**Kick-off: 750 W servo motor for linear axis modules**

Our customer builds linear axis modules for a large vehicle manufacturer and faces price talks every year. They need an AC servo motor with a built-in position encoder, 40,000 a year. Works cost should start below 75 dollars and leave room for 3 % off each year.

**Performance**
- 750 W: 2.4 N m continuous at 3000 rpm, 7.1 N m for up to 3 seconds, 6000 rpm top speed.
- The customer's drive stays: 200 V class, 4.1 A rms continuous, 17.4 A peak.
- Rotor inertia at most 1.1 kg cm².
- 1,048,576 counts a turn, sent serially on a 5 V supply. Torque must act in the right direction from power-on, without a search move.
- No holding brake; the module has its own.

**Interfaces, measured from the mounting face**
- 80 mm square flange, pilot 70 h7 and 3 mm high, four M5 screws on a 90 mm circle, fitted from behind.
- Shaft end 19 h6, reaching 35 mm, with a 6 x 6 x 22 key and an M5 end thread. The pulley stops on a shoulder at 4.5 mm.

**Room and mass**
- At most 125 mm behind the mounting face. Inside the flange's square, except for cable connections, which may reach 60 mm above the shaft axis.
- At most 2.6 kg.

**Duty and environment**
- 392 N radial at the middle of the shaft end and 147 N axial, together, for 10,000 hours of bearing life at 3000 rpm.
- Air up to 40 °C. IP67, with gearbox oil splashing at the shaft.
- Power and encoder cables must unplug at the motor, so that a cable can be changed without opening it.

Processes and suppliers are open.

---

**Torque inside an 80 mm square**

The drive fixes the winding. 2.4 N m from 4.1 A asks for 0.585 N m/A. At 17.4 A peak, which is 12.3 A rms, that gives 7.2 N m against the 7.1 asked, so there is almost nothing to spare for heat and saturation. I go up to 0.664 N m/A, with 1.0 T in the gap. That also sets the back EMF: 0.664 x 314 / √3 = 120 V between lines at 3000 rpm and 241 V at 6000, or 265 V with cold magnets. The drive must therefore weaken the field from about 4500 rpm.

I choose a permanent-magnet synchronous motor driving the shaft directly. A distributed winding runs smoothly, but its crossing end turns need about 20 mm at each end. One coil on each tooth needs 6.3 mm. The difference would take the motor from 117 to about 145 mm behind the mounting face, past the 125 allowed. So it gets twelve teeth with a coil each, and ten poles.

The M5 heads must pass along the corners, which leaves room for a 74 mm stator. Its bore is a balance. At equal torque, inertia grows with the square of the bore, so 50 mm would bring the rotor to about 1.3 kg cm². I settle on 42.6 mm, because a 42 mm front bearing then passes through and the rotor can go in complete. The stack is 42 mm long. Rated torque is a shear of 2.4 / (2π x 0.0213² x 0.042) = 20 kPa at the bore, reasonable without a fan. Peak is 59 kPa.

Each tooth has 46 turns, and four coils are in series. Magnets 3.5 mm thick across 0.7 mm of air and band give about 1.1 T cold, but only about 0.99 T at 105 °C. A 37 mm stack would need the full 1.0 T for 0.585 N m/A, and its peak would have no margin for saturation. With 42 mm the hot motor has 0.664 x 0.99 = 0.657 N m/A. The magnets are N45SH, bonded on flats of a laminated core and wound with 0.2 mm of glass tape. At 6000 rpm each 10.4 g magnet pulls with 0.0104 x 0.0189 x 628² = 78 N. The tape alone would carry that at about 15 MPa.

The gap between tooth shoes is 2.1 mm, too narrow for a winding needle with 0.75 mm wire. I therefore split the stator into twelve separate teeth, wind each in the open and close the ring afterwards. Small teeth also nest well on the strip. The price aim picks 0.5 mm sheet: 84 strokes a stack, where 0.35 mm would take 120. The cost is more iron loss at 500 Hz, the frequency at top speed.

Moulded PBT caps and polyester film insulate each tooth. A ring-shaped board joins the coils in star, and epoxy resin cast round it all makes one rigid body.

**Holding a hot stator in aluminium**

A housing in one die casting with the flange would save a joint, but 1 degree of draft over 77 mm thickens the wall by 1.3 mm at one end, and casting alloy conducts about half as well as 6063. I use an extruded frame with a die-cast A380 flange in front and a die-cast bracket behind. These three weigh about 0.46 kg. In cast iron they would weigh about 0.8 kg more.

The stator and the front spigot share one bore of 73.92 mm, and the rear spigot has a seat of the same size on the same axis, so bearings and stator share a centre. The stator is 0.08 mm tight. Aluminium outgrows steel by about 0.00085 mm a kelvin at this diameter, so the grip is gone some 94 K above room temperature, sooner at the loose end of the tolerance. I expect the frame near 105 °C at rated load. A tighter fit would load the 1.7 mm wall under the corner grooves, already near 75 MPa cold. So the resin's rear end is also bonded into a land with epoxy. Over 72 mm diameter and 8.6 mm length, 7.1 N m is only 0.1 MPa of shear. A 2 mm key sets the stator's angle.

**Bearings and a 0.3 mm optical gap**

The front bearing is a 6004, the rear a 6002, 73.7 mm apart. With 392 N acting 28.5 mm ahead of the front one, they carry 544 N and 152 N. Bending at the front seat is 14 MPa in the C45 shaft, so stiffness and bearing size govern it.

Twenty bits could come from a magnetic chip on the shaft's end, which is cheaper, but it would have to split one cycle a turn a million ways. A glass disc with 1024 lines needs each line split 1024 times. Three more tracks give the magnets' place at power-on. Disc and detector sit 0.3 mm apart, and that decides which bearing is fixed. If the front one were, frame and shaft would grow apart by about 0.08 mm at the disc. So the rear bearing is clamped by a sprung steel retainer, and the front one floats against a wave washer of about 70 N.

The rear bearing thus takes 147 + 70 = 217 N along the shaft as well. Its equivalent load is about 420 N, which gives some 13,000 hours at 3000 rpm. The front one reaches about 28,000.

**Oil in front, plugs on top**

A 20 x 30 x 5 lip seal sits flush in the pilot with its sprung side outwards, toward the oil. It runs on a 19.9 mm land at 6.3 m/s at top speed, which needs at least 55 HRC; the induction hardening isn't in the model yet. O-rings seal both spigots and the power receptacle; a gasket seals the encoder cover. All of these are FKM, as NBR lasts only to about 100 °C and the frame gets hotter.

Round threaded connectors standing 25 mm over the frame would reach 65 mm above the axis. Low rectangular receptacles stay at 48.9 mm for power and 52.1 mm for the encoder. The cover is moulded PBT, for price: one shot makes its screw ears, reliefs and receptacle seat, and the encoder receptacle is welded in without screws or a seal.

Three phase leads and an earth lead run from a keyed plug under the power receptacle. The earth lead has its own screw on a rib of the frame. Five encoder cores loop once behind the encoder board, so that the cover can be lifted before unplugging.

**Building it from the rear**

The frame is heated to 150 °C, which gives the stator about 0.15 mm of play on its diameter, and the stator drops in from the front. The power receptacle is screwed on from above; its plug and the earth lug are fitted through the open rear. The rotor is balanced, gets both bearings, bracket and encoder hub, and slides in from the rear. Wave washer, flange and oil seal follow. The encoder is built last, with its disc centred on the turning shaft. For service, four screws free the cover and the encoder board lies open. The stator never leaves its frame.

**Check against the brief**

- Continuous 2.4 N m in 40 °C air: the current suffices, as 4.1 A gives 4.1 x 0.657 = 2.7 N m hot; the heating is to be tested. At 2.4 N m the winding takes 3.65 A hot and runs at 8.3 A/mm².
- Peak 7.1 N m: to be tested hot. Before saturation the hot motor gives 12.3 x 0.657 = 8.1 N m, so saturation may take up to 12 %.
- 6000 rpm: to be tested with the drive's field weakening, which has 241 V to bring down, and 265 V with cold magnets. If the drive trips at that speed, the full 265 V, 375 V at the crest, stands on power contacts rated for 250 V and goes back into the drive. So receptacle and plug need a higher rating; what the drive bears must be asked of the customer, and both are still to be tested.
- Inertia: met, about 1.03 kg cm² of the 1.1 allowed (core 0.39, magnets 0.38, shaft 0.17, the rest 0.09).
- Resolution: 1024 x 1024 by design; the board's interpolation and the accuracy are to be tested. The chips for it and for the 5 V serial link aren't in the model yet; the customer must name the protocol.
- Torque from power-on: not shown yet; the tracks place the magnets to 30 electrical degrees only once the disc's angle to them is set or stored, and the assembly order lacks that step.
- Flange and shaft interfaces: met, with pilot 70 x 3, M5 holes on 90, shaft 19 x 35, key 6 x 6 x 22, M5 thread and shoulder at 4.5 mm.
- Length behind the face: met, 117.2 mm of 125. Body in the square: met, 79.4 mm of 80. Height over the axis: 52.1 mm at the receptacles; with the cables' plugs on, to be tested, once their drawings show that they keep to 60 mm.
- Mass: met, below 2.3 kg of 2.6, with no brake, as asked.
- Shaft loads and bearing life: met by calculation, 13,000 hours at the rear bearing against 10,000. At 6000 rpm that halves; grease life when hot is to be tested.
- IP67 and oil: to be tested, with the FKM seals.
- Unplugging both cables: met; both receptacles mate from outside.
- Works cost: not costed, nor is the 3 % a year; quotes for 40,000 must settle both before release. The 0.5 mm sheet, separate teeth and moulded cover serve it; the longer stack and the FKM seals add to it.

Heat is the weak spot. The frame carries a hot-surface label, and the encoder board reaches an estimated 95 °C, so its detector is the 125 °C grade. Its plug and socket bear only 105 °C, so the board's heat must be worked out first. The winding has no temperature sensor; it relies on the drive's overload estimate. The customer must confirm that this suits the winding, or the stator needs a sensor.

design.py (build123d, millimetres) builds the pieces and their assembly, and ends with product, the parts list, where each made piece names the folder of its shop programs. Its other words: bodies: what moves as one, the first standing still; joins: how the copies of a body hold; joints: a tree, each at 0 in the pose drawn; flexible: thin and springy; cables: drawn only; order: each copy with the way it comes from, and how far; show: about six seconds of the product at work; stands: false if it is held, hung or bolted down; mounted: what a wall, door or bench holds; in_place: wound, tied or threaded where it sits; yearly: how many are made in a year; spec: the ratings, loads, sizes and flows of such a product; drives: what moves each axis; tools: tool points with their payload; tolerances: datums, sizes and fits that matter, by piece. Part 1 of 2:

FILE: design.py
"""AC servo motor: 750 W, 200 V, 80 mm flange, keyed shaft, oil seal, 20-bit encoder, no brake."""
from math import cos, hypot, radians, sin, tan

from build123d import *


# Round pieces have their own Z along the shaft, X across and Y up. A station is a Z from the mounting face.
FLANGE = 80
AXIS_HEIGHT = FLANGE / 2
MOTOR = Plane(origin=(0, 0, AXIS_HEIGHT), x_dir=(0, 1, 0), z_dir=(1, 0, 0)).location
LEAD_IN, TAP_MOUTH, TAP_SPARE = 0.5, 0.4, 3
CAST_DRAFT, CORE_DRAFT, MOULD_DRAFT, SHUT_DRAFT, ROOT_R = 1, 3, 0.75, 3, 0.6
CLEAR = {2.5: 2.9, 3: 3.4, 4: 4.5}
PITCH = {2: 0.4, 2.5: 0.45, 3: 0.5, 4: 0.7, 5: 0.8}

# Flange: IEC 60072 style face, 70 h7 pilot, four M5 screws on a 90 circle
FLANGE_T, FLANGE_R, FLANGE_EDGE = 8, 5, 0.4
PILOT_D, PILOT_H = 70, 3
PILOT_TURNED = PILOT_D - 0.02  # h7
MOUNT_PCD, MOUNT_D, MOUNT_SINK = 90, 6, 6.8
LAND_H, SEAM = 2, 0.5
NOTCH_W, NOTCH_DEPTH = 8.8, 5
FLANGE_WALL, FLANGE_HUB_D, FLANGE_RIBS, RIB_T, LAND_CORE_D = 3.5, 48, 8, 2.5, 5.4
SEAL_D, SEAL_W, SEAL_SUNK, SEAL_LIP_D, SEAL_FIT = 30, 5, 0.2, 25, 0.2
SEAL_AT = PILOT_H - SEAL_SUNK - SEAL_W
GARTER_D, GARTER_COIL, GARTER_AT = 23.6, 1.2, 3.7

# Frame
BODY, LEDGE, LOBE_R, GROOVE_R = 79.4, 25.5, 4.2, 6.3
FRAME_L, FRAME_EDGE = 77.2, 0.3
FRAME_FRONT = -FLANGE_T - LAND_H
FRAME_REAR = FRAME_FRONT - FRAME_L
FLUTES, FLUTE_FIRST, FLUTE_PITCH, FLUTE_DEPTH = 8, 14.4, 0.8, 0.1
TIE_PCD, TIE_ANGLE = 83, 31
TIE_M, TIE_L, TIE_TAP = 4, 12, 10
COVER_M, COVER_SCREW_L, COVER_TAP = 3, 16, 7.5
WASHER_T, KNURLS, KNURL_DEPTH = 0.5, 24, 0.1
STATOR_D, SHRINK_FIT = 74, 0.08  # the fit centres and cools the stator, and a key clocks it
BOND_LINE = 0.1  # the fit fades at rated heat, so the stator's rear end is also bonded in the land
FRAME_BORE = STATOR_D - SHRINK_FIT
MOUTH = (0.9, 1.2)  # the bore's lead-in: wider by, long
STOP_BORE, UNDERCUT = 72.2, (0.4, 1.6)  # the land that the stator stops on, and its undercut: wider by, long
RAW_BORE, KEYWAY_PLAY = 71.2, 0.05  # the bore as extruded, and the play of the stator's key
EARTH_R, EARTH_RIB_W, EARTH_RIB_ROOT, EARTH_RIB_FRONT = 30, 6.5, 1.5, -75.4  # an extruded rib, left standing behind the stator for the earth screw
EARTH_ANGLE, EARTH_M, EARTH_SCREW_L = 0, 3, 6
LUG_T, LUG_D, LUG_L, LUG_BARREL, LUG_TURN, TOOTHED_T = 0.7, 5.6, 9, 2.8, 5, 0.4
WINDOW_L, WINDOW_W, WINDOW_R = 14, 6.5, 2.5

# Spigots of flange and bracket, each with an O-ring
SPIGOT_D, SPIGOT_H, SPIGOT_BORE = FRAME_BORE, 5, 66.5  # js6 in an H7 seat, which centres the bearings on the stator
REAR_SEAT = SPIGOT_H + 0.3
EARTH_AT = FRAME_REAR + REAR_SEAT
ORING_D, ORING_CORD = 71.5, 1.5
GLAND_D, GLAND_W, GLAND_AT = 71.6, 2, 2.5
SPIGOT_LAND = (GLAND_AT + GLAND_W / 2 + SPIGOT_H - LEAD_IN) / 2  # the middle of the land that locates

# Bearings: bore, outside, width, inner ring's outside
FRONT_BEARING, REAR_BEARING = (20, 42, 12, 27), (15, 32, 9, 20.4)  # 6004 and 6002
BALL_SHARE, RACE_PLAY = 0.28, 0.04  # a ball against outside less bore, and its room in the inner raceway
JOURNAL_FIT, SEAT_FIT = 0.01, 0.01  # k5 and H7
SEAT_FLOOR, WAVE_GAP, WAVE_PRELOAD, WAVE_T, WAVE_D, WAVE_BORE, WAVES = -3.5, 1.5, 0.8, 0.4, 41, 35, 4
FRONT_BEARING_AT = SEAT_FLOOR - WAVE_GAP - FRONT_BEARING[2]

# Rear bracket: its Z starts at its rear face
BRACKET_T = 3.5
BRACKET_AT = FRAME_REAR - BRACKET_T
BRACKET_FLOOR, BRACKET_HUB_D, BRACKET_BORE, BRACKET_RIB_H = 1.5, 38, 23, 6.5
RING_PROUD = 0.15  # the tempered retainer springs this far over the outer ring (2.8 kN, half its yield) and lands on the bosses
BRACKET_HUB_H = BRACKET_FLOOR + REAR_BEARING[2] - RING_PROUD
REAR_BEARING_AT = BRACKET_AT + BRACKET_FLOOR
REGISTER_D, REGISTER_H = 27, 1.5
RETAINER_PCD, RETAINER_ANGLE, RETAINER_M, RETAINER_SCREW_L = 41, 90, 3, 10
RETAINER_T, RETAINER_D, RETAINER_BORE, RETAINER_LOBE = 3, 38, 27, 8
RETAINER_CBORE_D, RETAINER_CBORE, RETAINER_BOSS_D = 6, 3.5, 8
HOLDER_PCD, HOLDER_ANGLE, HOLDER_M, HOLDER_SCREW_L, HOLDER_BOSS_H = 51, 30, 2.5, 20, 8
DOWEL_D, DOWEL_L, DOWEL_FIT, DOWEL_ANGLE, DOWEL_BOSS_H, BOSS_D = 2.5, 20, 0.02, 120, 6, 6.5  # two dowels locate the encoder's holder and board

# Shaft: 19 h6 end with a 6 x 6 key (ISO 773) and an M5 hole
SHAFT_D, SHAFT_L, SHAFT_STEP = 19, 35, 4.5  # a hub stops on the square step, 1.5 before the pilot
SEAL_LAND = FRONT_BEARING[0] - 0.1  # within the seal's h11 (DIN 3760); the bearing passes without touching it
KEY_W, KEY_L, KEYWAY_L, KEYWAY_DEPTH = 6, 22, 25, 3.5
KEYWAY_W = KEY_W - 0.02  # P9
END_M, END_TAP, CENTRE_MOUTH = 5, 10, 1.3
COLLAR_D, CORE_BORE, CORE_FIT, SHOULDER_D = 25, 22, 0.04, 18.5
CORE_BORE_LIMITS = (-0.04, 0.02)  # of the punched bore, which is tight on the h6 seat at both
STUB_D, STUB_FIT, STUB_END, HUB_M, HUB_SCREW_L, HUB_TAP = 10, 0.02, BRACKET_AT - 5, 4, 10, 10  # the encoder hub is pressed on, and the screw keeps it home

# Stator: 12 wound teeth, each a stack of interlocked laminations
TEETH, SHEETS, SHEET_T = 12, 84, 0.5  # 74 sheets would leave the hot motor no torque to spare
STACK = SHEETS * SHEET_T
STACK_FRONT = -23.5
STACK_REAR = STACK_FRONT - STACK
FIRST_TOOTH = 90
STATOR_BORE = FRONT_BEARING[1] + 0.6  # the finished rotor goes through with its bearings on
TOOTH_W, YOKE_AT, SHOE_AT, SHOE_SLOPE, SHOE_W, TONGUE, SLOT_R = 6.4, 32.5, 22.8, 30, 9, 0.8, 0.5
STATOR_KEY, STATOR_KEY_L, STATOR_KEY_AT, STATOR_KEY_ANGLE = 2, 12, 34.9, 270  # ISO 773, half in a tooth's back and half in the frame's land
PEG_AT, PEG_D, PEG_L = 33.1, 1.6, 2
LOCKS_AT, LOCK_D, LOCK_H = (25.3, 29.5), 2, 0.25
LINER_T, LINER_LAP, LINER_LIP, LINER_FLAP, FLAP_GAP = 0.19, 0.8, 2.6, 10.5, 0.1  # it laps over both end caps, and its flap parts the phases
LINER_L = STACK + 2 * LINER_LAP
LINER_BACK = YOKE_AT * tan(radians(180 / TEETH)) - FLAP_GAP / cos(radians(180 / TEETH))
SADDLE_H, SADDLE_R, CAP_WALL, CAP_INNER_H, CAP_OUTER_H = 1.5, 1.2, 1.2, 4.2, 6.4
CAP_FOOT = STATOR_KEY_AT - 0.6  # the gate's vestige on its end, 0.5 at most, clears the key and is buried in the resin
CAP_INNER_W, CAP_OUTER_W = 10.8, 16
COIL_FROM, COIL_TO, COIL_BUILD, COIL_R = SHOE_AT + LINER_T, YOKE_AT - LINER_T, 4.8, 0.6
CORE_W = TOOTH_W + 2 * LINER_T
WIRE_D, TURNS, TAIL_AT, TAIL_Y, TAIL_PROUD = 0.75, 46, 31, 4.1, 0.6  # there is room for 48 turns under the flap
BOARD_T, RING_BOARD_D, RING_BOARD_BORE, TAIL_HOLE = 1.6, 71.4, 44, 1.5
RING_BOARD_AT = STACK_REAR - CAP_OUTER_H
LEAD_D, LEAD_HOLE, LEAD_ANGLES, LEAD_LANES, LEAD_RISE = 1.3, 1.5, (120, 150, 210), (31, 28.8, 26.6), 4.5
RESIN_BORE, RESIN_REAR_D, RESIN_STEP_D, RESIN_STEP = STATOR_BORE + 0.2, STOP_BORE - 2 * BOND_LINE, 51, 5.2
RESIN_FRONT, RESIN_REAR = CAP_OUTER_H + 0.7, CAP_OUTER_H + BOARD_T + TAIL_PROUD + 0.5  # beyond the stack; the front stays 1.3 clear of the flange

# Rotor: 10 magnets bonded on a laminated core, under a glass fibre band
POLES, CORE_FLAT, MAGNET_W, MAGNET_R, BAND_T = 10, 17.1, 10.2, 20.6, 0.2
MAGNET_L = STACK - 0.6  # they lie against the front ring and leave room for the stack's scatter
CORE_RIB, ROTOR_LOCKS, ROTOR_LOCK_R = 0.6, 5, 14.5
BALANCE_D, BALANCE_T, POCKET_AT, POCKET_L, POCKET_W = 40, 2, 15, 10, 4  # putty in the pockets takes out 5 g mm a ring; G2.5 leaves 2.4 in all

# Encoder: its Z starts at the bracket's rear face and runs forwards, so rearwards is minus
HOLDER_H, HOLDER_D, HOLDER_WALL, HOLDER_POST_D = 11.5, 51, 1.5, 6
DETECTOR, DETECTOR_H, OPTIC_GAP = 5, 0.9, 0.3  # over this gap the lamp's light spreads a fifth of a line's pitch
DISC_D, DISC_BORE, DISC_T, DISC_PLAY = 40, 16, 1, 0.3  # the play lets the disc be centred on the turning shaft
DISC_AT = DETECTOR_H + OPTIC_GAP + DISC_T - HOLDER_H
LINES, TRACK_R, TRACK_W, TRACK_DEPTH = 1024, 17.8, 0.3, 0.02
POLE_TRACKS, LINE_TRACK, INDEX_TRACK = (16.4, 16.85, 17.3), (17.75, 18.65), 18.9  # inner radii of U, V and W; the lines' band; the index
HUB_FOOT_D, HUB_FLANGE_D, HUB_FLANGE_T, HUB_END, HUB_WEB, HUB_CBORE = 18, 24, 1.5, -10.5, (-5.5, -7.5), 8
LAMP_D, LAMP_RIM, LAMP_RIM_H, LAMP_CAN_H, LAMP_H, LENS_D, LAMP_PITCH, LAMP_LEAD = 4.7, 5.4, 1, 4.8, 6, 4, 2.54, 0.5  # TO-46 with a lens
LAMP_ANGLE, LAMP_AT, LAMP_LEAD_R, LAMP_SEAT_H, LAMP_SEAT_WALL = 210, -2.6, 22.3, 5, 1.1
ENCODER_BOARD_D, ENCODER_BOARD_BORE, BOARD_HOLE, LAMP_HOLE, DOWEL_HOLE = 58, 9, 2.7, 0.9, DOWEL_D + 0.05
ENCODER_TOP = -HOLDER_H - BOARD_T
SOCKET_AT, SOCKET_W, SOCKET_DEEP, SOCKET_H, CORES, CORE_PITCH, CORE_D = (1.65, 17), 7, 5.35, 3.2, 5, 1, 0.7  # Molex Pico-Clasp

# Encoder cover: its Z starts at the bracket's rear face and runs rearwards
COVER_W, COVER_L, COVER_WALL, COVER_EDGE = 79.2, 24.5, 2, 1.2
CROWN_D, CROWN_H = 50, 2
GASKET_T, GASKET_GAP, GASKET_W = 2, 1.5, 3.2  # the ears' feet stop the squeeze at 0.5
PILOT_COLLAR_D, PILOT_COLLAR_H, PILOT_COLLAR_PLAY = 5.2, 1, 0.2  # on two feet, to locate the cover
SCALLOP_SIDE, SCALLOP_FLOOR, SCALLOP_R, SCALLOP_LIP, SHELF_LIP = 15.8, 30.4, 3, 2.5, 1.5
EAR_T, RELIEF_DEPTH = 7, 8.5
EAR_CORE_AT, EAR_CORE_W, EAR_CORE_L = (30.5, 16), 1.6, 7.2
ROOM_R, LOBE_CORE, LOBE_CORE_AT, LOBE_CORE_SHORT = 8, 7, (19.4, 33.6), 4.5

POWER_AT, POWER_BASE, POWER_BASE_H, POWER_END_R = -76.8, (15.4, 26.4), 4.8, 4.4
POWER_SHROUD, POWER_H, POWER_WALL = (6.6, 13.6), 9.2, 0.7
POWER_SCREWS, POWER_M, POWER_SCREW_L, POWER_SEAT, POWER_CBORE = 22, 2.5, 5, 2.3, 6
POWER_TAP, POWER_SPARE, SKIRT_H, SKIRT_PLAY = 3.4, 1.6, 3.1, 0.3  # the skirt ends clear of the stator's resin
POWER_HOLES, POWER_SLOT = (11.2, 22), (0.9, 15)
POWER_PINS, POWER_PIN_PITCH, POWER_PIN_D, POWER_TAIL = 4, 3, 1.2, 3.2
POWER_PLUG, POWER_PLUG_H, POWER_PLUG_KEY, CONTACT_D, CONTACT_BARREL = (3.4, 12.4), 6.5, (1.2, 1, 3), 1.9, 2.4  # the leads' plug; its key: across, wide, off centre
POWER_SEAL, SEAL_CORD, SEAL_R, SEAL_GROOVE = (10, 16.6), 1.2, 2.5, (1.7, 0.95)
SIGNAL_AT, SIGNAL_Y, SIGNAL_SEAT, SIGNAL_BLOCK, SIGNAL_BLOCK_H = -105.2, 16.5, 39.3, (12.4, 19.4), 7.6
SIGNAL_NOSE, SIGNAL_NOSE_W, SIGNAL_NOSE_H = 3.2, 16.6, 2.6
SIGNAL_SHROUD, SIGNAL_H, SIGNAL_WALL, SIGNAL_PIP = (6.6, 10.2), 12.8, 0.7, (0.5, 1.2, 2.2)
SIGNAL_NUTS, NUT_D, NUT_L, PLUG_M = (8.4, 15.8), 3, 4, 2
SIGNAL_STEM, SIGNAL_STEM_L, PASSAGE, PASSAGE_L, WELD_DEPTH = (6, 9), 6, (6.5, 9.5), 12, 1.6
SIGNAL_PIN_D, SIGNAL_PIN_PITCH, SIGNAL_TAIL = 0.6, 1.8, 9

LABEL_AT, LABEL_Z, LABEL_SIDE, LABEL_T = -46.5, -2.2, 13, 0.1

UP = (Align.CENTER, Align.CENTER, Align.MIN)
DOWN = (Align.CENTER, Align.CENTER, Align.MAX)


def polar(r, angle):
    return r * cos(radians(angle)), r * sin(radians(angle))


def around(d, count, start):
    return [polar(d / 2, start + k * 360 / count) for k in range(count)]


def turned(points, angle):
    """The points (x, y, ...) turned about the origin."""
    c, s = cos(radians(angle)), sin(radians(angle))
    return [(x * c - y * s, x * s + y * c, *rest) for x, y, *rest in points]


def fourfold(octant):
    """A whole outline from the corners between 0 and 45 degrees."""
    quarter = octant + [(y, x, r) for x, y, r in reversed(octant) if x != y]
    return [p for k in range(4) for p in turned(quarter, 90 * k)]


def rounded(corners, plane=Plane.XY):
    """A sketch from corners (x, y, radius)."""
    with BuildSketch(plane) as sketch:
        Polygon(*[(x, y) for x, y, r in corners], align=None)
        for radius in sorted({r for x, y, r in corners if r}):
            fillet([sketch.vertices().sort_by_distance((x, y, 0))[0] for x, y, r in corners if r == radius], radius)
    return sketch.sketch


def half_section(points):
    """A sketch to revolve about Z, from points (diameter, z)."""
    with BuildSketch(Plane.XZ) as sketch:
        Polygon(*[(d / 2, z) for d, z in points], align=None)
    return sketch.sketch


def drilled_depth(m, depth, spare=TAP_SPARE):
    return depth + spare * PITCH[m]


def tapped_hole(m, depth, mouth=TAP_MOUTH, angle=90, spare=TAP_SPARE):
    """A blind tapped hole into -Z, with its countersink and the drill's point."""
    core, floor = m - PITCH[m], -drilled_depth(m, depth, spare)
    with BuildPart(mode=Mode.PRIVATE) as hole:
        revolve(half_section([(0, 0), (m + mouth, 0), (m, -mouth / 2 / tan(radians(angle / 2))), (m, -depth), (core, -depth), (core, floor), (0, floor - core / 2 / tan(radians(70)))]), Axis.Z)
    return hole.part


def body_corners(width):
    """Eight lobes, and four grooves that clear the mounting screws."""
    grow = (width - BODY) / 2
    return fourfold([(width / 2, LEDGE + grow, LOBE_R + grow), (LEDGE + grow, LEDGE + grow, GROOVE_R - grow)])


MOUNT_HOLES = around(MOUNT_PCD, 4, 45)
TIE_HOLES = around(TIE_PCD, 4, -TIE_ANGLE)
COVER_HOLES = around(TIE_PCD, 4, TIE_ANGLE)
RETAINER_HOLES = around(RETAINER_PCD, 3, RETAINER_ANGLE)
HOLDER_HOLES = around(HOLDER_PCD, 3, HOLDER_ANGLE)
DOWEL_HOLES = around(HOLDER_PCD, 2, DOWEL_ANGLE)
COLLAR_HOLES = COVER_HOLES[:2]
EARTH_HOLE = polar(EARTH_R, EARTH_ANGLE)
TOOTH_ANGLES = [FIRST_TOOTH + k * 360 / TEETH for k in range(TEETH)]
TAIL_HOLES = [p for a in TOOTH_ANGLES for p in turned([(TAIL_AT, -TAIL_Y), (TAIL_AT, TAIL_Y)], a)]
LEAD_HOLES = [polar(TAIL_AT, a) for a in LEAD_ANGLES]
LAMP_HOLES = turned([(LAMP_LEAD_R, -LAMP_PITCH / 2), (LAMP_LEAD_R, LAMP_PITCH / 2)], LAMP_ANGLE)


def spigot_section(face, way):
    """A spigot with its O-ring gland, standing on the station face."""
    near, far = GLAND_AT - GLAND_W / 2, GLAND_AT + GLAND_W / 2
    points = [(SPIGOT_BORE, 0), (SPIGOT_D, 0), (SPIGOT_D, near), (GLAND_D, near), (GLAND_D, far), (SPIGOT_D, far),
              (SPIGOT_D, SPIGOT_H - LEAD_IN), (SPIGOT_D - 2 * LEAD_IN, SPIGOT_H), (SPIGOT_BORE + 2 * SPIGOT_H * tan(radians(CORE_DRAFT)), SPIGOT_H)]
    return half_section([(d, face + way * z) for d, z in points])


def flange_bore():
    """Seal bore, lip and bearing seat, from the pilot's face inwards."""
    seat = FRONT_BEARING[1] + SEAT_FIT
    return [(SEAL_D + 0.6, PILOT_H), (SEAL_D, PILOT_H - 0.3), (SEAL_D, SEAL_AT), (SEAL_LIP_D, SEAL_AT), (SEAL_LIP_D, SEAT_FLOOR),
            (seat, SEAT_FLOOR), (seat, FRONT_BEARING_AT + LEAD_IN), (seat + 2 * LEAD_IN, FRONT_BEARING_AT)]


def make_flange():
    floor = PILOT_H - FLANGE_WALL
    lean = 2 * tan(radians(CORE_DRAFT))
    with BuildPart() as flange:
        with BuildSketch(Plane.XY.offset(-FLANGE_T)):
            RectangleRounded(FLANGE, FLANGE, FLANGE_R)
        extrude(amount=FLANGE_T, taper=CAST_DRAFT)
        chamfer(flange.edges().group_by(Axis.Z)[-1], FLANGE_EDGE)
        extrude(rounded(body_corners(BODY + 0.4), Plane.XY.offset(-FLANGE_T)), amount=LAND_H - SEAM, dir=(0, 0, -1))
        extrude(rounded(body_corners(BODY - 2 * SEAM), Plane.XY.offset(FRAME_FRONT)), amount=SEAM, dir=(0, 0, 1))
        revolve(half_section([(0, 0), (PILOT_TURNED, 0), (PILOT_TURNED, PILOT_H - FLANGE_EDGE), (PILOT_TURNED - 2 * FLANGE_EDGE, PILOT_H), (0, PILOT_H)]), Axis.Z)
        revolve(spigot_section(FRAME_FRONT, -1), Axis.Z)
        # cored room, bearing hub and ribs
        revolve(half_section([(0, floor), (SPIGOT_BORE - lean * (floor - FRAME_FRONT), floor), (SPIGOT_BORE, FRAME_FRONT), (0, FRAME_FRONT)]), Axis.Z, mode=Mode.SUBTRACT)
        revolve(half_section([(0, floor), (FLANGE_HUB_D + lean * (floor - FRONT_BEARING_AT) / 2, floor), (FLANGE_HUB_D, FRONT_BEARING_AT), (0, FRONT_BEARING_AT)]), Axis.Z)
        fillet([e for e in flange.edges().filter_by(GeomType.CIRCLE) if abs(e.center().Z - floor) < 0.01], 1.5)
        with BuildSketch(Plane.XY.offset(floor)):
            with PolarLocations((FLANGE_HUB_D + SPIGOT_BORE) / 4, FLANGE_RIBS):
                Rectangle((SPIGOT_BORE - FLANGE_HUB_D) / 2 + 2, RIB_T + 0.6)
        extrude(amount=FRAME_FRONT + 1 - floor, taper=CORE_DRAFT - 1)
        fillet(flange.edges(Select.NEW), ROOT_R)
        revolve(half_section([(0, PILOT_H), *flange_bore(), (0, FRONT_BEARING_AT)]), Axis.Z, mode=Mode.SUBTRACT)
        with Locations(*[(x, y, FRAME_FRONT) for x, y in COVER_HOLES]):  # the four lobes without a screw are cored from behind
            Cone(LAND_CORE_D / 2, (LAND_CORE_D - lean * (-3 - FRAME_FRONT)) / 2, -3 - FRAME_FRONT, align=UP, mode=Mode.SUBTRACT)
        # notches that sink the tie screws' heads
        with BuildSketch():
            for k, (x, y) in enumerate(TIE_HOLES):
                with Locations(Location((x, y), 90 * k) * Pos(NOTCH_W / 2, 0)):
                    SlotCenterToCenter(NOTCH_W, NOTCH_W)
        extrude(amount=-NOTCH_DEPTH, taper=CORE_DRAFT, mode=Mode.SUBTRACT)
        with Locations(*TIE_HOLES):
            Hole(CLEAR[TIE_M] / 2)
        with Locations(*MOUNT_HOLES):
            CounterSinkHole(MOUNT_D / 2, MOUNT_SINK / 2, counter_sink_angle=90)
    return flange.part


def frame_flutes():
    """Two bands of fine flutes on each side face."""
    flutes = [(BODY / 2 - FLUTE_DEPTH * (k % 2), FLUTE_FIRST + k * FLUTE_PITCH / 2) for k in range(2 * FLUTES + 1)]
    with BuildSketch() as bands:
        Polygon(*flutes, (BODY, flutes[-1][1]), (BODY, FLUTE_FIRST), align=None)
        mirror(about=Plane.XZ)
        mirror(about=Plane.YZ)
    return bands.sketch


def frame_section():
    """The extrusion's outline."""
    with BuildSketch() as section:
        add(rounded(body_corners(BODY)))
        add(frame_flutes(), mode=Mode.SUBTRACT)
    return section.sketch


def frame_hollow():
    """The extrusion's hollow, with the rib for the earth screw."""
    with BuildSketch() as hollow:
        Circle(RAW_BORE / 2)
        with PolarLocations(EARTH_R + EARTH_RIB_W, 1, EARTH_ANGLE):
            SlotCenterToCenter(2 * EARTH_RIB_W, EARTH_RIB_W, mode=Mode.SUBTRACT)
        fillet([v for v in hollow.vertices() if hypot(v.X, v.Y) > RAW_BORE / 2 - 0.01], EARTH_RIB_ROOT)
    return hollow.sketch


def frame_bore():
    """From the front end: the stator's seat, its shoulder and the land up to the earth rib; then the rear spigot's seat."""
    shoulder, mouth, undercut = STACK_REAR - FRAME_REAR, FRAME_BORE + MOUTH[0], FRAME_BORE + UNDERCUT[0]
    front = [(mouth, FRAME_L), (FRAME_BORE, FRAME_L - MOUTH[1]), (FRAME_BORE, shoulder + UNDERCUT[1]), (undercut, shoulder + UNDERCUT[1] / 2), (undercut, shoulder), (STOP_BORE, shoulder),
             (STOP_BORE, EARTH_RIB_FRONT - FRAME_REAR)]
    rear = [(FRAME_BORE, REAR_SEAT), (FRAME_BORE, MOUTH[1]), (mouth, 0)]
    return front, rear


def make_frame():
    """Its Z starts at its rear end."""
    top = Plane(origin=(0, BODY / 2, POWER_AT - FRAME_REAR), x_dir=(1, 0, 0), z_dir=(0, 1, 0))
    front, rear = frame_bore()
    with BuildPart() as frame:
        extrude(rounded(body_corners(BODY)), amount=FRAME_L)
        chamfer(frame.edges().filter_by(Plane.XY), FRAME_EDGE)
        extrude(frame_flutes(), amount=FRAME_L, dir=(0, 0, 1), mode=Mode.SUBTRACT)
        extrude(frame_hollow(), amount=FRAME_L, mode=Mode.SUBTRACT)
        revolve(half_section([(0, FRAME_L), *front, (0, front[-1][1])]), Axis.Z, mode=Mode.SUBTRACT)
        revolve(half_section([(0, REAR_SEAT), *rear, (0, 0)]), Axis.Z, mode=Mode.SUBTRACT)
        # keyway for the stator and hole for the earth screw
        with PolarLocations(STATOR_KEY_AT, 1, STATOR_KEY_ANGLE):
            Box(STATOR_KEY + KEYWAY_PLAY / 2, STATOR_KEY + KEYWAY_PLAY, FRAME_L, align=(Align.MIN, Align.CENTER, Align.MIN), mode=Mode.SUBTRACT)
        with Locations(EARTH_HOLE):
            Hole(EARTH_M / 2)
        add([Pos(x, y, z) * Rot(turn, 0, 0) * tapped_hole(TIE_M, TIE_TAP) for x, y in TIE_HOLES for z, turn in ((FRAME_L, 0), (0, 180))], mode=Mode.SUBTRACT)
        add([Pos(x, y) * Rot(180, 0, 0) * tapped_hole(COVER_M, COVER_TAP) for x, y in COVER_HOLES], mode=Mode.SUBTRACT)
        # window for the leads' plug; the receptacle's screws lie outside its seal, so their holes are blind
        with BuildSketch(top):
            RectangleRounded(WINDOW_L, WINDOW_W, WINDOW_R)
        extrude(amount=-8, mode=Mode.SUBTRACT)
        add([top * Pos(way * POWER_SCREWS / 2, 0) * tapped_hole(POWER_M, POWER_TAP, spare=POWER_SPARE) for way in (-1, 1)], mode=Mode.SUBTRACT)
    return frame.part


def bracket_bore():
    """Bearing seat and the hub's passage, from the motor's side rearwards."""
    seat = REAR_BEARING[1] + SEAT_FIT
    return [(seat + 2 * LEAD_IN, BRACKET_HUB_H), (seat, BRACKET_HUB_H - LEAD_IN), (seat, BRACKET_FLOOR), (BRACKET_BORE, BRACKET_FLOOR), (BRACKET_BORE, -REGISTER_H)]


def bracket_casting():
    inside = Plane.XY.offset(BRACKET_T)
    with BuildPart() as bracket:
        extrude(rounded(body_corners(BODY), inside), amount=BRACKET_T, dir=(0, 0, -1), taper=CAST_DRAFT + 1)
        revolve(spigot_section(BRACKET_T, 1), Axis.Z)
        # register for the encoder, bearing hub, bosses and ribs
        revolve(half_section([(0, 0), (REGISTER_D, 0), (REGISTER_D, 0.3 - REGISTER_H), (REGISTER_D - 0.6, -REGISTER_H), (0, -REGISTER_H)]), Axis.Z)
        with BuildSketch(inside):
            Circle(BRACKET_HUB_D / 2 + 0.4)
            with Locations(*RETAINER_HOLES):
                Circle(RETAINER_BOSS_D / 2 + 0.4)
            fillet([v for v in vertices() if abs(hypot(v.X, v.Y) - BRACKET_HUB_D / 2 - 0.4) < 0.01 and abs(v.Y) > 0.01], 1.5)
        extrude(amount=BRACKET_HUB_H - BRACKET_T, taper=CORE_DRAFT)
        for places, height in ((HOLDER_HOLES, HOLDER_BOSS_H), (DOWEL_HOLES, DOWEL_BOSS_H)):
            with BuildSketch(inside):
                with Locations(*places):
                    Circle(BOSS_D / 2)
            extrude(amount=height - BRACKET_T, taper=CORE_DRAFT)
        fillet([e for e in bracket.edges() if abs((e @ 0.3).Z - BRACKET_T) < 0.01 and hypot((e @ 0.3).X, (e @ 0.3).Y) < SPIGOT_BORE / 2 + 0.1], ROOT_R)
        with BuildSketch(inside):
            with PolarLocations((BRACKET_HUB_D + SPIGOT_BORE) / 4, 6, HOLDER_ANGLE):
                Rectangle((SPIGOT_BORE - BRACKET_HUB_D) / 2 + 2, RIB_T)
        extrude(amount=BRACKET_RIB_H - BRACKET_T, taper=CORE_DRAFT)
    return bracket.part


def make_rear_bracket():
    with BuildPart() as bracket:
        add(bracket_casting())
        revolve(half_section([(0, BRACKET_HUB_H), *bracket_bore(), (0, -REGISTER_H)]), Axis.Z, mode=Mode.SUBTRACT)
        for places, d in ((TIE_HOLES, CLEAR[TIE_M]), (COVER_HOLES, CLEAR[COVER_M]), (RETAINER_HOLES, CLEAR[RETAINER_M]), (HOLDER_HOLES, HOLDER_M), (DOWEL_HOLES, DOWEL_D - DOWEL_FIT)):
            with Locations(*places):
                Cylinder(d / 2, BRACKET_HUB_H, align=UP, mode=Mode.SUBTRACT)
        with Locations(*RETAINER_HOLES):
            Cylinder(RETAINER_CBORE_D / 2, RETAINER_CBORE, align=UP, mode=Mode.SUBTRACT)
        with Locations(*COLLAR_HOLES):
            Cylinder((PILOT_COLLAR_D + PILOT_COLLAR_PLAY) / 2, PILOT_COLLAR_H + PILOT_COLLAR_PLAY, align=UP, mode=Mode.SUBTRACT)
    return bracket.part


def retainer_outline():
    with BuildSketch() as outline:
        Circle(RETAINER_D / 2)
        with Locations(*RETAINER_HOLES):
            Circle(RETAINER_LOBE / 2)
        fillet([v for v in outline.vertices() if abs(v.Y) > 0.01], 2)
    return outline.sketch


def make_bearing_retainer():
    with BuildPart() as retainer:
        extrude(retainer_outline(), amount=RETAINER_T)
        Hole(RETAINER_BORE / 2)
        with Locations(*RETAINER_HOLES):
            Hole(RETAINER_M / 2)
    return retainer.part


def shaft_steps():
    """(diameter, station where it ends, chamfer at its outer end), from the collar outwards: front, then rear."""
    journal = FRONT_BEARING[0] + JOURNAL_FIT
    front = [(journal, FRONT_BEARING_AT + FRONT_BEARING[2] + LEAD_IN, (journal - SEAL_LAND) / 2), (SEAL_LAND, SHAFT_STEP, 0), (SHAFT_D, SHAFT_L, LEAD_IN)]
    rear = [(CORE_BORE + CORE_FIT, STACK_REAR - BALANCE_T - 1.5, 0.8), (SHOULDER_D, REAR_BEARING_AT + REAR_BEARING[2], 0.3),
            (REAR_BEARING[0] + JOURNAL_FIT, REAR_BEARING_AT + 0.3, LEAD_IN), (STUB_D + STUB_FIT, STUB_END, LEAD_IN)]
    return front, rear


def shaft_profile(steps, start, way):
    points = []
    for d, end, edge in steps:
        points += [(d, start), (d, end - way * edge), (d - 2 * edge, end)]
        start = end
    return list(dict.fromkeys((round(d, 3), round(z, 3)) for d, z in points))


def make_shaft():
    front, rear = shaft_steps()
    collar = (FRONT_BEARING_AT, STACK_FRONT + BALANCE_T)
    points = [(0, STUB_END), *shaft_profile(rear, collar[1], -1)[::-1], (COLLAR_D, collar[1]), (COLLAR_D, collar[0]), *shaft_profile(front, collar[0], 1), (0, SHAFT_L)]
    with BuildPart() as shaft:
        revolve(half_section(points), Axis.Z)
        with BuildSketch(Plane(origin=(0, SHAFT_D / 2 - KEYWAY_DEPTH, SHAFT_L), x_dir=(0, 0, 1), z_dir=(0, 1, 0))):
            SlotOverall(2 * KEYWAY_L, KEYWAY_W)
        extrude(amount=KEY_W, mode=Mode.SUBTRACT)
        add(Pos(0, 0, SHAFT_L) * tapped_hole(END_M, END_TAP, CENTRE_MOUTH, 60), mode=Mode.SUBTRACT)
        add(Pos(0, 0, STUB_END) * Rot(180, 0, 0) * tapped_hole(HUB_M, HUB_TAP, CENTRE_MOUTH, 60), mode=Mode.SUBTRACT)
    return shaft.part


def make_key(width=KEY_W, length=KEY_L, edge=0.3):
    with BuildPart() as key:
        Box(width, width, length, align=(Align.CENTER, Align.MIN, Align.MAX))
        chamfer(key.edges(), edge)
    return key.part


def make_stator_key():
    return make_key(STATOR_KEY, STATOR_KEY_L, 0.2)


def tooth_outline():
    """One tooth along +X: yoke with a V tongue and a V groove, shank and shoe."""
    half, outer, bore = 180 / TEETH, STATOR_D / 2, STATOR_BORE / 2
    heel = YOKE_AT / cos(radians(half))
    tip = SHOE_AT - (SHOE_W - TOOTH_W) / 2 * tan(radians(SHOE_SLOPE))
    lip = (bore ** 2 - SHOE_W ** 2 / 4) ** 0.5
    joint = [(outer, 0), (outer - 0.4, 0), ((outer + heel) / 2, TONGUE), (heel + 0.4, 0), (heel, 0)]
    flank = [(YOKE_AT, TOOTH_W / 2), (SHOE_AT, TOOTH_W / 2), (tip, SHOE_W / 2), (lip, SHOE_W / 2)]
    with BuildSketch() as outline:
        with BuildLine():
            ThreePointArc(polar(outer, -half), (outer, 0), polar(outer, half))
            Polyline(*turned(joint, half), *flank)
            ThreePointArc((lip, SHOE_W / 2), (bore, 0), (lip, -SHOE_W / 2))
            Polyline(*turned(joint, -half), *[(x, -y) for x, y in flank])
        make_face()
        fillet([v for v in outline.vertices() if abs(abs(v.Y) - TOOTH_W / 2) < 0.01], SLOT_R)
        with Locations((outer, 0)):  # the winder grips the tooth here, and one tooth takes the key
            RectangleRounded(2 * (outer - STATOR_KEY_AT), STATOR_KEY, 0.25, mode=Mode.SUBTRACT)
    return outline.sketch


def interlock(places):
    """Half-sheared buttons: each stands in the pit of the next lamination."""
    with Locations(*[(x, y, SHEET_T) for x, y in places]):
        Cylinder(LOCK_D / 2, LOCK_H, align=UP)
    with Locations(*places):
        Cylinder(LOCK_D / 2, LOCK_H, align=UP, mode=Mode.SUBTRACT)


def make_stator_lamination():
    with BuildPart() as lamination:
        extrude(tooth_outline(), amount=SHEET_T, dir=(0, 0, 1))
        with Locations((PEG_AT, 0)):
            Hole(PEG_D / 2)
        interlock([(x, 0) for x in LOCKS_AT])
    return lamination.part


def liner_section():
    """The film on the +Y side of a tooth: it lines shoe, shank and yoke, and its flap is folded down over the finished coil."""
    knee, heel, fold = Vector(SHOE_AT, TOOTH_W / 2), Vector(YOKE_AT, TOOTH_W / 2), Vector(YOKE_AT, LINER_BACK)
    path = [knee + polar(LINER_LIP, 90 + SHOE_SLOPE), knee, heel, fold, fold - polar(LINER_FLAP, 180 / TEETH)]
    normals = [(b - a).normalized().rotate(Axis.Z, 90) for a, b in zip(path, path[1:])]
    inside = [p + (a + b) * LINER_T / (1 + a.dot(b)) for p, a, b in zip(path, normals[:1] + normals, normals + normals[-1:])]
    side = lambda points, r: [(p.X, p.Y, r * (0 < k < len(points) - 1)) for k, p in enumerate(points)]
    return rounded(side(path, SLOT_R) + side(inside, SLOT_R - LINER_T)[::-1])


def make_slot_liner():
    with BuildPart() as liner:
        extrude(liner_section(), amount=LINER_L / 2, both=True)
    return liner.part


def cap_rebates():
    """Room under the inner cheek for the lips of both liners."""
    with BuildPart() as rebates:
        with Locations((SHOE_AT + 0.5, TOOTH_W / 2 - 0.05)):
            Box(CAP_WALL + 1, (CAP_INNER_W - TOOTH_W) / 2 + 0.5, LINER_LAP + 0.2, align=(Align.MAX, Align.MIN, Align.MIN))
        mirror(about=Plane.XZ)
    return rebates.part


def make_end_cap():
    """It stands on the end of a tooth, between the ends of the liners: a saddle for the wire between two cheeks."""
    with BuildPart() as cap:
        with Locations(((SHOE_AT + YOKE_AT) / 2, 0)):
            Box(YOKE_AT - SHOE_AT + 1, TOOTH_W - 0.1, SADDLE_H, align=UP)
        fillet(cap.edges().filter_by(Axis.X).group_by(Axis.Z)[-1], SADDLE_R)
        for x, width, height in ((SHOE_AT - CAP_WALL / 2, CAP_INNER_W, CAP_INNER_H), (YOKE_AT + CAP_WALL / 2, CAP_OUTER_W, CAP_OUTER_H)):
            with BuildSketch():
                with Locations((x, 0)):
                    RectangleRounded(CAP_WALL, width, 0.4)
            extrude(amount=height, taper=MOULD_DRAFT)
        add(cap_rebates(), mode=Mode.SUBTRACT)
        with BuildSketch():
            with Locations(((YOKE_AT + CAP_WALL / 2 + CAP_FOOT) / 2, 0)):
                RectangleRounded(CAP_FOOT - YOKE_AT - CAP_WALL / 2, CORE_W, 0.5)
        extrude(amount=SADDLE_H, taper=MOULD_DRAFT)
        with Locations((PEG_AT, 0)):
            Cone(PEG_D / 2 - 0.1, PEG_D / 2 - 0.03, PEG_L, align=DOWN)
        with Locations(*[(x, 0) for x in LOCKS_AT]):
            Cylinder(LOCK_D / 2 + 0.2, LOCK_H + 0.1, align=UP, mode=Mode.SUBTRACT)
    return cap.part


def make_coil():
    """Wound in layers, about the middle of the stack; both ends stand up through the connection board."""
    back = Plane(origin=(COIL_TO, 0, 0), x_dir=(0, 0, 1), z_dir=(-1, 0, 0))
    length = STACK + 2 * SADDLE_H
    with BuildPart() as coil:  # the turns are drawn as one body
        with BuildSketch(back):
            RectangleRounded(length + 2 * COIL_BUILD, CORE_W + 2 * COIL_BUILD, COIL_R + COIL_BUILD)
        extrude(amount=COIL_TO - COIL_FROM, taper=180 / TEETH)
        with BuildSketch(back):
            RectangleRounded(length, CORE_W, COIL_R)
        extrude(amount=COIL_TO - COIL_FROM, mode=Mode.SUBTRACT)
        with Locations((TAIL_AT, TAIL_Y, -length / 2), (TAIL_AT, -TAIL_Y, -length / 2)):
            Cylinder(WIRE_D / 2, CAP_OUTER_H - SADDLE_H + BOARD_T + TAIL_PROUD, align=DOWN)
    return coil.part


def make_connection_board():
    with BuildPart() as board:
        with BuildSketch():
            Circle(RING_BOARD_D / 2)
            Circle(RING_BOARD_BORE / 2, mode=Mode.SUBTRACT)
            for places, d in ((TAIL_HOLES, TAIL_HOLE), (LEAD_HOLES, LEAD_HOLE)):
                with Locations(*places):
                    Circle(d / 2, mode=Mode.SUBTRACT)
        extrude(amount=BOARD_T)
    return board.part


def make_encapsulation():
    """Resin cast under vacuum in a closed mould, whose bore and mandrel hold the teeth round: it makes one rigid body of teeth, coils, board and key.
    Its Z starts at the middle of the stack."""
    near = STACK / 2
    front, rear, step = near + RESIN_FRONT, -near - RESIN_REAR, near + RESIN_STEP
    cap, liner, coil = make_end_cap(), make_slot_liner(), make_coil()
    with BuildPart() as resin:
        revolve(half_section([(RESIN_BORE, near), (STATOR_D, near), (STATOR_D, front - LEAD_IN), (STATOR_D - 2 * LEAD_IN, front), (RESIN_STEP_D, front), (RESIN_STEP_D, step), (RESIN_BORE, step)]), Axis.Z)
        revolve(half_section([(RESIN_BORE + 2 * LEAD_IN, rear), (RESIN_REAR_D - 2 * LEAD_IN, rear), (RESIN_REAR_D, rear + LEAD_IN), (RESIN_REAR_D, -near), (RESIN_BORE, -near), (RESIN_BORE, rear + LEAD_IN)]), Axis.Z)
        with PolarLocations(0, TEETH, FIRST_TOOTH):
            add([Pos(0, 0, near) * cap, Rot(180, 0, 0) * Pos(0, 0, near) * cap], mode=Mode.SUBTRACT)
            add(coil, mode=Mode.SUBTRACT)
            add([liner, Rot(180, 0, 0) * liner], mode=Mode.SUBTRACT)
        add(Pos(0, 0, -near - CAP_OUTER_H - BOARD_T) * make_ring(RING_BOARD_D, RING_BOARD_BORE, BOARD_T), mode=Mode.SUBTRACT)
        with Locations(*[(x, y, rear) for x, y in LEAD_HOLES]):
            Cylinder(LEAD_D / 2, RESIN_REAR - CAP_OUTER_H, align=UP, mode=Mode.SUBTRACT)
        with BuildSketch():  # the resin fills slots and back notches; only the notches' bars are drawn
            with PolarLocations(STATOR_KEY_AT + STATOR_KEY / 2, TEETH, FIRST_TOOTH):
                RectangleRounded(STATOR_KEY, STATOR_KEY, 0.25)
        extrude(amount=near, both=True)
        with PolarLocations(STATOR_KEY_AT + STATOR_KEY / 2, 1, STATOR_KEY_ANGLE), Locations((0, 0, -near)):
            Box(STATOR_KEY, STATOR_KEY, STATOR_KEY_L, mode=Mode.SUBTRACT)
    return resin.solids().sort_by(SortBy.VOLUME)[-1]


def core_corners():
    """Ten flats for the magnets, with a low rib between each two."""
    edge = MAGNET_W / 2 + 0.05
    pole = [(CORE_FLAT + CORE_RIB, -edge, 0), (CORE_FLAT, -edge, 0), (CORE_FLAT, edge, 0), (CORE_FLAT + CORE_RIB, edge, 0)]
    return [p for k in range(POLES) for p in turned(pole, k * 360 / POLES)]


ROTOR_LOCK_PLACES = around(2 * ROTOR_LOCK_R, ROTOR_LOCKS, 0)


def make_rotor_lamination():
    with BuildPart() as lamination:
        extrude(rounded(core_corners()), amount=SHEET_T)
        Hole(CORE_BORE / 2)
        interlock(ROTOR_LOCK_PLACES)
    return lamination.part


def make_magnet():
    with BuildPart() as magnet:
        with BuildSketch():
            Circle(MAGNET_R)
            with Locations((CORE_FLAT, 0)):
                Rectangle(MAGNET_R, MAGNET_W, align=(Align.MIN, Align.CENTER), mode=Mode.INTERSECT)
        extrude(amount=MAGNET_L)
        chamfer(magnet.edges().filter_by(Axis.Z).group_by(Axis.X)[0], 0.2)
    return magnet.part


def make_ring(outside, bore, height):
    with BuildPart() as ring:
        Cylinder(outside / 2, height, align=UP)
        Hole(bore / 2)
    return ring.part


def make_rotor_band():
    return make_ring(2 * (MAGNET_R + BAND_T), 2 * MAGNET_R, MAGNET_L)


def make_balance_ring():
    with BuildPart() as ring:
        Cylinder(BALANCE_D / 2, BALANCE_T, align=UP)
        Hole(CORE_BORE / 2)
        with BuildSketch():  # pockets for the balancing putty; they clear the core's buttons too
            with PolarLocations(POCKET_AT, ROTOR_LOCKS):
                SlotCenterToCenter(POCKET_L, POCKET_W, rotation=90)
        extrude(amount=BALANCE_T, mode=Mode.SUBTRACT)
    return ring.part


def ball_row(bearing, play=0):
    bore, outside, width, inner = bearing
    with BuildPart() as row:  # balls and cage are drawn as one ring
        with Locations((0, 0, width / 2)):
            Torus((bore + outside) / 4, BALL_SHARE * (outside - bore) / 2 + play)
    return row.part


def make_inner_ring(bearing):
    bore, outside, width, inner = bearing
    with BuildPart() as ring:
        add(make_ring(inner, bore, width))
        add(ball_row(bearing, RACE_PLAY), mode=Mode.SUBTRACT)
    return ring.part


def make_outer_ring(bearing):
    bore, outside, width, inner = bearing
    shield = outside - 0.3 * (outside - bore)
    with BuildPart() as ring:
        revolve(half_section([(inner + 0.1, 0.3), (shield, 0.3), (shield, 0), (outside, 0), (outside, width), (shield, width), (shield, width - 0.3), (inner + 0.1, width - 0.3)]), Axis.Z)
        add(ball_row(bearing))
    return ring.part


def make_wave_washer():
    """Drawn at its free height; at 90 N/mm it preloads both bearings with about 70 N."""
    rise = (WAVE_GAP + WAVE_PRELOAD - WAVE_T) / 2
    with BuildPart() as washer:
        with BuildLine(mode=Mode.PRIVATE):
            rims = [Spline(*[(*polar(d / 2, a), rise * cos(radians(WAVES * a)) - WAVE_T / 2) for a in range(0, 360, 15)], periodic=True) for d in (WAVE_BORE, WAVE_D)]
        add(Solid.extrude(Face.make_surface_from_curves(*rims), (0, 0, WAVE_T)))
    return washer.part


def make_oil_seal():
    """Its Z starts at its closed back, toward the bearing. Open channel and sprung lip face outwards, where the oil is; the second lip keeps grease under the first."""
    lip, seat, floor = SEAL_LAND - 0.3, GARTER_D - GARTER_COIL, 1.6
    casing = [(seat, 0), (SEAL_D - 0.6, 0), (SEAL_D + SEAL_FIT, 0.6), (SEAL_D + SEAL_FIT, SEAL_W - 0.2), (SEAL_D - 0.4, SEAL_W), (SEAL_D - 2.6, SEAL_W), (SEAL_D - 3, floor), (seat + 0.8, floor)]
    rim = [(seat, GARTER_AT - 0.6), (seat, GARTER_AT + 0.4), (seat + 1, SEAL_W - 0.4), (seat + 1, SEAL_W - 0.1)]
    lips = [(lip + 1.8, SEAL_W - 0.1), (lip, SEAL_W - 1), (lip + 1.8, floor + 0.3), (lip + 1.8, 1.1), (lip + 0.1, 0.5), (lip + 0.1, 0.2), (seat - 0.4, 0.3)]
    with BuildPart() as seal:
        revolve(half_section(casing + rim + lips), Axis.Z)
    return seal.part


def make_oil_seal_spring():
    with BuildPart() as garter:  # its coils are drawn as one ring
        Torus(GARTER_D / 2, GARTER_COIL / 2)
    return garter.part


def make_o_ring():
    with BuildPart() as ring:
        Torus((ORING_D + ORING_CORD) / 2, ORING_CORD / 2)
    return ring.part


def hub_profile():
    """Outside from the foot rearwards, then the inside back to the foot."""
    spigot, shelf = DISC_BORE - DISC_PLAY, DISC_AT + HUB_FLANGE_T
    outside = [(HUB_FOOT_D - 0.6, BRACKET_FLOOR), (HUB_FOOT_D, BRACKET_FLOOR - 0.3), (HUB_FOOT_D, shelf), (HUB_FLANGE_D, shelf), (HUB_FLANGE_D, DISC_AT), (spigot, DISC_AT), (spigot, HUB_END + 0.3), (spigot - 0.6, HUB_END)]
    inside = [(HUB_CBORE, HUB_END), (HUB_CBORE, HUB_WEB[1]), (CLEAR[HUB_M], HUB_WEB[1]), (CLEAR[HUB_M], HUB_WEB[0]), (STUB_D, HUB_WEB[0]), (STUB_D, BRACKET_FLOOR - LEAD_IN), (STUB_D + 2 * LEAD_IN, BRACKET_FLOOR)]
    return outside, inside


def make_encoder_hub():
    outside, inside = hub_profile()
    with BuildPart() as hub:
        revolve(half_section(outside + inside), Axis.Z)
    return hub.part


def make_code_disc():
    """Its pattern, at Z = 0, faces the detector. The three pole tracks, 120 electrical degrees apart, tell the magnets' place at standstill."""
    window = lambda inner, outer: half_section([(2 * inner, 0), (2 * outer, 0), (2 * outer, TRACK_DEPTH), (2 * inner, TRACK_DEPTH)])
    pairs = POLES // 2
    with BuildPart() as disc:
        add(make_ring(DISC_D, DISC_BORE, DISC_T))
        revolve(window(*LINE_TRACK), Axis.Z, mode=Mode.SUBTRACT)  # the lines are drawn as one band
        revolve(window(INDEX_TRACK, INDEX_TRACK + TRACK_W), Axis.Z, 360 / LINES, mode=Mode.SUBTRACT)
        for phase, inner in enumerate(POLE_TRACKS):
            arc = revolve(window(inner, inner + TRACK_W), Axis.Z, 360 / POLES, mode=Mode.PRIVATE)
            with PolarLocations(0, pairs, phase * 120 / pairs):
                add(arc, mode=Mode.SUBTRACT)
    return disc.part


def make_encoder_holder():
    """Dust ring round the disc, with the lamp's seat and five posts for the board: three for screws, two for dowels."""
    floor = Plane.XY.offset(-HOLDER_WALL)
    lean = 2 * HOLDER_H * tan(radians(MOULD_DRAFT))
    inner = HOLDER_D - 2 * HOLDER_WALL
    with BuildPart() as holder:
        revolve(half_section([(REGISTER_D + 0.8, 0), (HOLDER_D, 0), (HOLDER_D - lean, -HOLDER_H), (inner, -HOLDER_H), (inner - lean, -HOLDER_WALL - 0.6), (inner - lean - 1.2, -HOLDER_WALL),
                              (REGISTER_D + 0.2, -HOLDER_WALL), (REGISTER_D + 0.2, -0.3)]), Axis.Z)
        with Locations(*HOLDER_HOLES, *DOWEL_HOLES):
            Cone(HOLDER_POST_D / 2 - lean / 2, HOLDER_POST_D / 2, HOLDER_H, align=DOWN)
            Cone(BOARD_HOLE / 2, BOARD_HOLE / 2 + lean / 2, HOLDER_H, align=DOWN, mode=Mode.SUBTRACT)
        with BuildSketch(floor):
            with Locations(Location(polar(TRACK_R, LAMP_ANGLE), LAMP_ANGLE)):
                Circle(LAMP_RIM / 2 + LAMP_SEAT_WALL)
                Circle(LAMP_RIM / 2, mode=Mode.SUBTRACT)
                Rectangle(LAMP_RIM, LAMP_PITCH + LAMP_LEAD + 0.3, align=(Align.MIN, Align.CENTER), mode=Mode.SUBTRACT)
        extrude(amount=HOLDER_WALL - LAMP_SEAT_H, taper=MOULD_DRAFT)
    return holder.part

def make_lamp():
    """An infrared LED in a can with a collimating lens, on the X axis; its formed leads lie on the holder's floor and rise past the disc to the board."""
    floor, top = -HOLDER_WALL - LAMP_LEAD, ENCODER_TOP - 1
    with BuildPart() as lamp:
        with Locations((TRACK_R, 0, LAMP_AT)):
            Cylinder(LAMP_RIM / 2, LAMP_RIM_H, align=DOWN)
            Cylinder(LAMP_D / 2, LAMP_CAN_H, align=DOWN)
        rise = LAMP_H - LAMP_CAN_H
        lens = (LENS_D ** 2 / 4 + rise ** 2) / (2 * rise)
        with Locations((TRACK_R, 0, LAMP_AT - LAMP_H + lens)):
            Sphere(lens)
        for y in (LAMP_PITCH / 2, -LAMP_PITCH / 2):
            with BuildSketch(Plane.XZ.offset(y)):
                a, b, h = TRACK_R, LAMP_LEAD_R, LAMP_LEAD / 2
                Polygon((a - h, LAMP_AT), (a + h, LAMP_AT), (a + h, floor), (b - h, floor), (b - h, top), (b + h, top), (b + h, -HOLDER_WALL), (a - h, -HOLDER_WALL), align=None)
            extrude(amount=h, both=True)
    return lamp.part


def make_encoder_board():
    """Its top faces the rear; the detector sits underneath, over the disc."""
    with BuildPart() as board:
        with BuildSketch():
            Circle(ENCODER_BOARD_D / 2)
            Circle(ENCODER_BOARD_BORE / 2, mode=Mode.SUBTRACT)
            for places, d in ((HOLDER_HOLES, BOARD_HOLE), (DOWEL_HOLES, DOWEL_HOLE), (LAMP_HOLES, LAMP_HOLE)):
                with Locations(*[(x, -y) for x, y in places]):
                    Circle(d / 2, mode=Mode.SUBTRACT)
        extrude(amount=BOARD_T)
    return board.part


def make_dowel():
    with BuildPart() as dowel:
        Cylinder(DOWEL_D / 2, DOWEL_L, align=UP)
        chamfer(dowel.edges().filter_by(GeomType.CIRCLE), 0.1 * DOWEL_D)
    return dowel.part


def make_detector():
    with BuildPart() as detector:
        Box(DETECTOR, DETECTOR, DETECTOR_H, align=UP)
    return detector.part


def make_harness_socket():
    """Its mouth looks along -X; it hangs under Z = 0."""
    with BuildPart() as socket:
        Box(SOCKET_DEEP, SOCKET_W, SOCKET_H, align=DOWN)
        with Locations((-0.6, 0, -SOCKET_H / 2)):
            Box(SOCKET_DEEP - 1.2, SOCKET_W - 1.2, SOCKET_H - 1, mode=Mode.SUBTRACT)
        with Locations((-0.6, 1, 0.5 - SOCKET_H)):  # polarising groove
            Box(SOCKET_DEEP - 1.2, 0.8, 0.5, mode=Mode.SUBTRACT)
    return socket.part


def make_harness_plug():
    with BuildPart() as plug:
        with Locations((-0.6, 0, -SOCKET_H / 2)):
            Box(SOCKET_DEEP - 1.2, SOCKET_W - 1.2, SOCKET_H - 1)
        with Locations((-0.6, 1, 0.5 - SOCKET_H)):  # polarising rib
            Box(SOCKET_DEEP - 1.2, 0.7, 0.4)
        with Locations((-SOCKET_DEEP / 2 - 1, 0, -SOCKET_H / 2)):
            Box(2, SOCKET_W, SOCKET_H - 0.4)
    return plug.part


def room_corners():
    side, shoulder = SCALLOP_SIDE - COVER_WALL, SCALLOP_FLOOR - COVER_WALL
    return fourfold([(COVER_W / 2 - COVER_WALL, side, 1.5), (shoulder, side, 2), (shoulder, shoulder, ROOM_R)])


def cover_room():
    """The inside of the cover, with the shallow crown at its rear."""
    depth = COVER_L - COVER_WALL
    with BuildPart() as room:
        extrude(rounded(room_corners(), Plane.XY.offset(-GASKET_GAP)), amount=depth - GASKET_GAP, dir=(0, 0, -1), taper=MOULD_DRAFT)
        fillet(room.edges().group_by(Axis.Z)[0], 0.8)
        with Locations((0, 0, -depth)):
            Cone(CROWN_D / 2 - 1 - CROWN_H, CROWN_D / 2 - 1, CROWN_H, align=DOWN)
    return room.part


def lobe_cuts(way, station):
    """Sketches over one lobe of each pair: way 1 the lobes of the cover screws, -1 those of the tie screws."""
    with BuildSketch(Plane.XY.offset(station)) as cuts:
        for k in range(4):
            with Locations(Rot(0, 0, 90 * k) * Pos(SCALLOP_FLOOR + 7, way * (SCALLOP_SIDE + 7))):
                RectangleRounded(14, 14, SCALLOP_R)
    return cuts.sketch


def lips(part, near, far):
    """The straight edges that a lobe cut leaves between two stations, on the flats and in the grooves."""
    edges = [e for e in part.edges() if abs(e.bounding_box().max.Z - near) < 0.05 and e.bounding_box().min.Z < far + 0.05]
    size = lambda e: sorted((abs(e.center().X), abs(e.center().Y)))
    flats = [e for e in edges if size(e)[1] > COVER_W / 2 - 0.5 and abs(size(e)[0] - SCALLOP_SIDE) < 0.5]
    grooves = [e for e in edges if abs(size(e)[1] - SCALLOP_FLOOR) < 0.3 and size(e)[0] > LEDGE - 1]
    return flats, grooves


SIGNAL_PLANE = Plane(origin=(SIGNAL_Y, SIGNAL_SEAT, SIGNAL_AT - BRACKET_AT), x_dir=(0, 0, 1), z_dir=(0, 1, 0))


def cover_window():
    """The receptacle's level seat and the passage under it."""
    with BuildPart() as window:
        with BuildSketch(SIGNAL_PLANE):
            RectangleRounded(*PASSAGE, 1)
        extrude(amount=-PASSAGE_L, taper=MOULD_DRAFT)
        with BuildSketch(SIGNAL_PLANE):
            Rectangle(SIGNAL_BLOCK[0] + 2 * SIGNAL_NOSE + 0.4, SIGNAL_BLOCK[1] + 0.4)
        extrude(amount=2)
    return window.part


def cover_outside():
    rim = Plane.XY.offset(-GASKET_GAP)
    corners = [(x, y, 1.8 if 0 < x < y else r) for x, y, r in body_corners(COVER_W)]  # the lobe under the receptacle is squarer
    with BuildPart() as cover:
        extrude(rounded(corners, rim), amount=COVER_L - GASKET_GAP, dir=(0, 0, -1), taper=MOULD_DRAFT)
        # scallops behind the ears of the cover screws
        extrude(lobe_cuts(1, -COVER_L), amount=COVER_L - EAR_T, taper=MOULD_DRAFT, mode=Mode.SUBTRACT)
        flats, grooves = lips(cover, -EAR_T, -COVER_L)
        fillet(flats, SCALLOP_LIP)
        fillet(lips(cover, -EAR_T, -COVER_L)[1], SHELF_LIP)
        # reliefs round the heads of the tie screws; the mould's halves shut along their lips, so these lean more
        extrude(lobe_cuts(-1, -GASKET_GAP), amount=GASKET_GAP - RELIEF_DEPTH, taper=SHUT_DRAFT, mode=Mode.SUBTRACT)
        flats, grooves = lips(cover, -GASKET_GAP, -RELIEF_DEPTH)
        fillet(flats + grooves, SHELF_LIP)
        fillet(cover.edges().group_by(Axis.Z)[0], COVER_EDGE)
        with Locations((0, 0, -COVER_L)):
            Cone(CROWN_D / 2 - CROWN_H, CROWN_D / 2, CROWN_H, align=DOWN)
        # the ears' feet come down to the bracket beside the gasket
        (x, y), side, ledge = (v + EAR_CORE_W + 0.1 for v in EAR_CORE_AT), COVER_W / 2 - 0.2, LEDGE - 0.3
        for k in range(4):
            extrude(rounded(turned([(x, y, 2), (side, y, 0.6), (side, ledge, LOBE_R - 0.3), (x, ledge, 0.6)], 90 * k), rim), amount=GASKET_GAP, dir=(0, 0, 1))
        with Locations(*COLLAR_HOLES):
            Cone(PILOT_COLLAR_D / 2, PILOT_COLLAR_D / 2 - 0.05, PILOT_COLLAR_H, align=UP)
    return cover.part


def make_encoder_cover():
    with BuildPart() as cover:
        add(cover_outside())
        add(cover_room(), mode=Mode.SUBTRACT)
        add(cover_window(), mode=Mode.SUBTRACT)
        for k in range(4):  # the four full lobes are cored from behind
            depth = COVER_L - RELIEF_DEPTH - COVER_WALL if k else LOBE_CORE_SHORT
            with Locations(Rot(0, 0, 90 * k) * Pos(*LOBE_CORE_AT, -COVER_L)):
                Cone(LOBE_CORE / 2, LOBE_CORE / 2 - depth * tan(radians(MOULD_DRAFT)), depth, align=UP, mode=Mode.SUBTRACT)
        (x, y), w, leg = EAR_CORE_AT, EAR_CORE_W, EAR_CORE_L
        slot = [(x, y, 1.6), (x + leg, y, 0.6), (x + leg, y + w, 0.6), (x + w, y + w, 2), (x + w, y + leg, 0.6), (x, y + leg, 0.6)]
        for k in range(4):  # and the ears from the front
            extrude(rounded(turned(slot, 90 * k), Plane.XY.offset(-GASKET_GAP)), amount=EAR_T - GASKET_GAP - COVER_WALL, dir=(0, 0, -1), taper=MOULD_DRAFT, mode=Mode.SUBTRACT)
        with Locations(*[(x, y, -EAR_T) for x, y in COVER_HOLES]):
            Cone(CLEAR[COVER_M] / 2 - 0.08, CLEAR[COVER_M] / 2 + 0.02, EAR_T + PILOT_COLLAR_H, align=UP, mode=Mode.SUBTRACT)
    return cover.part
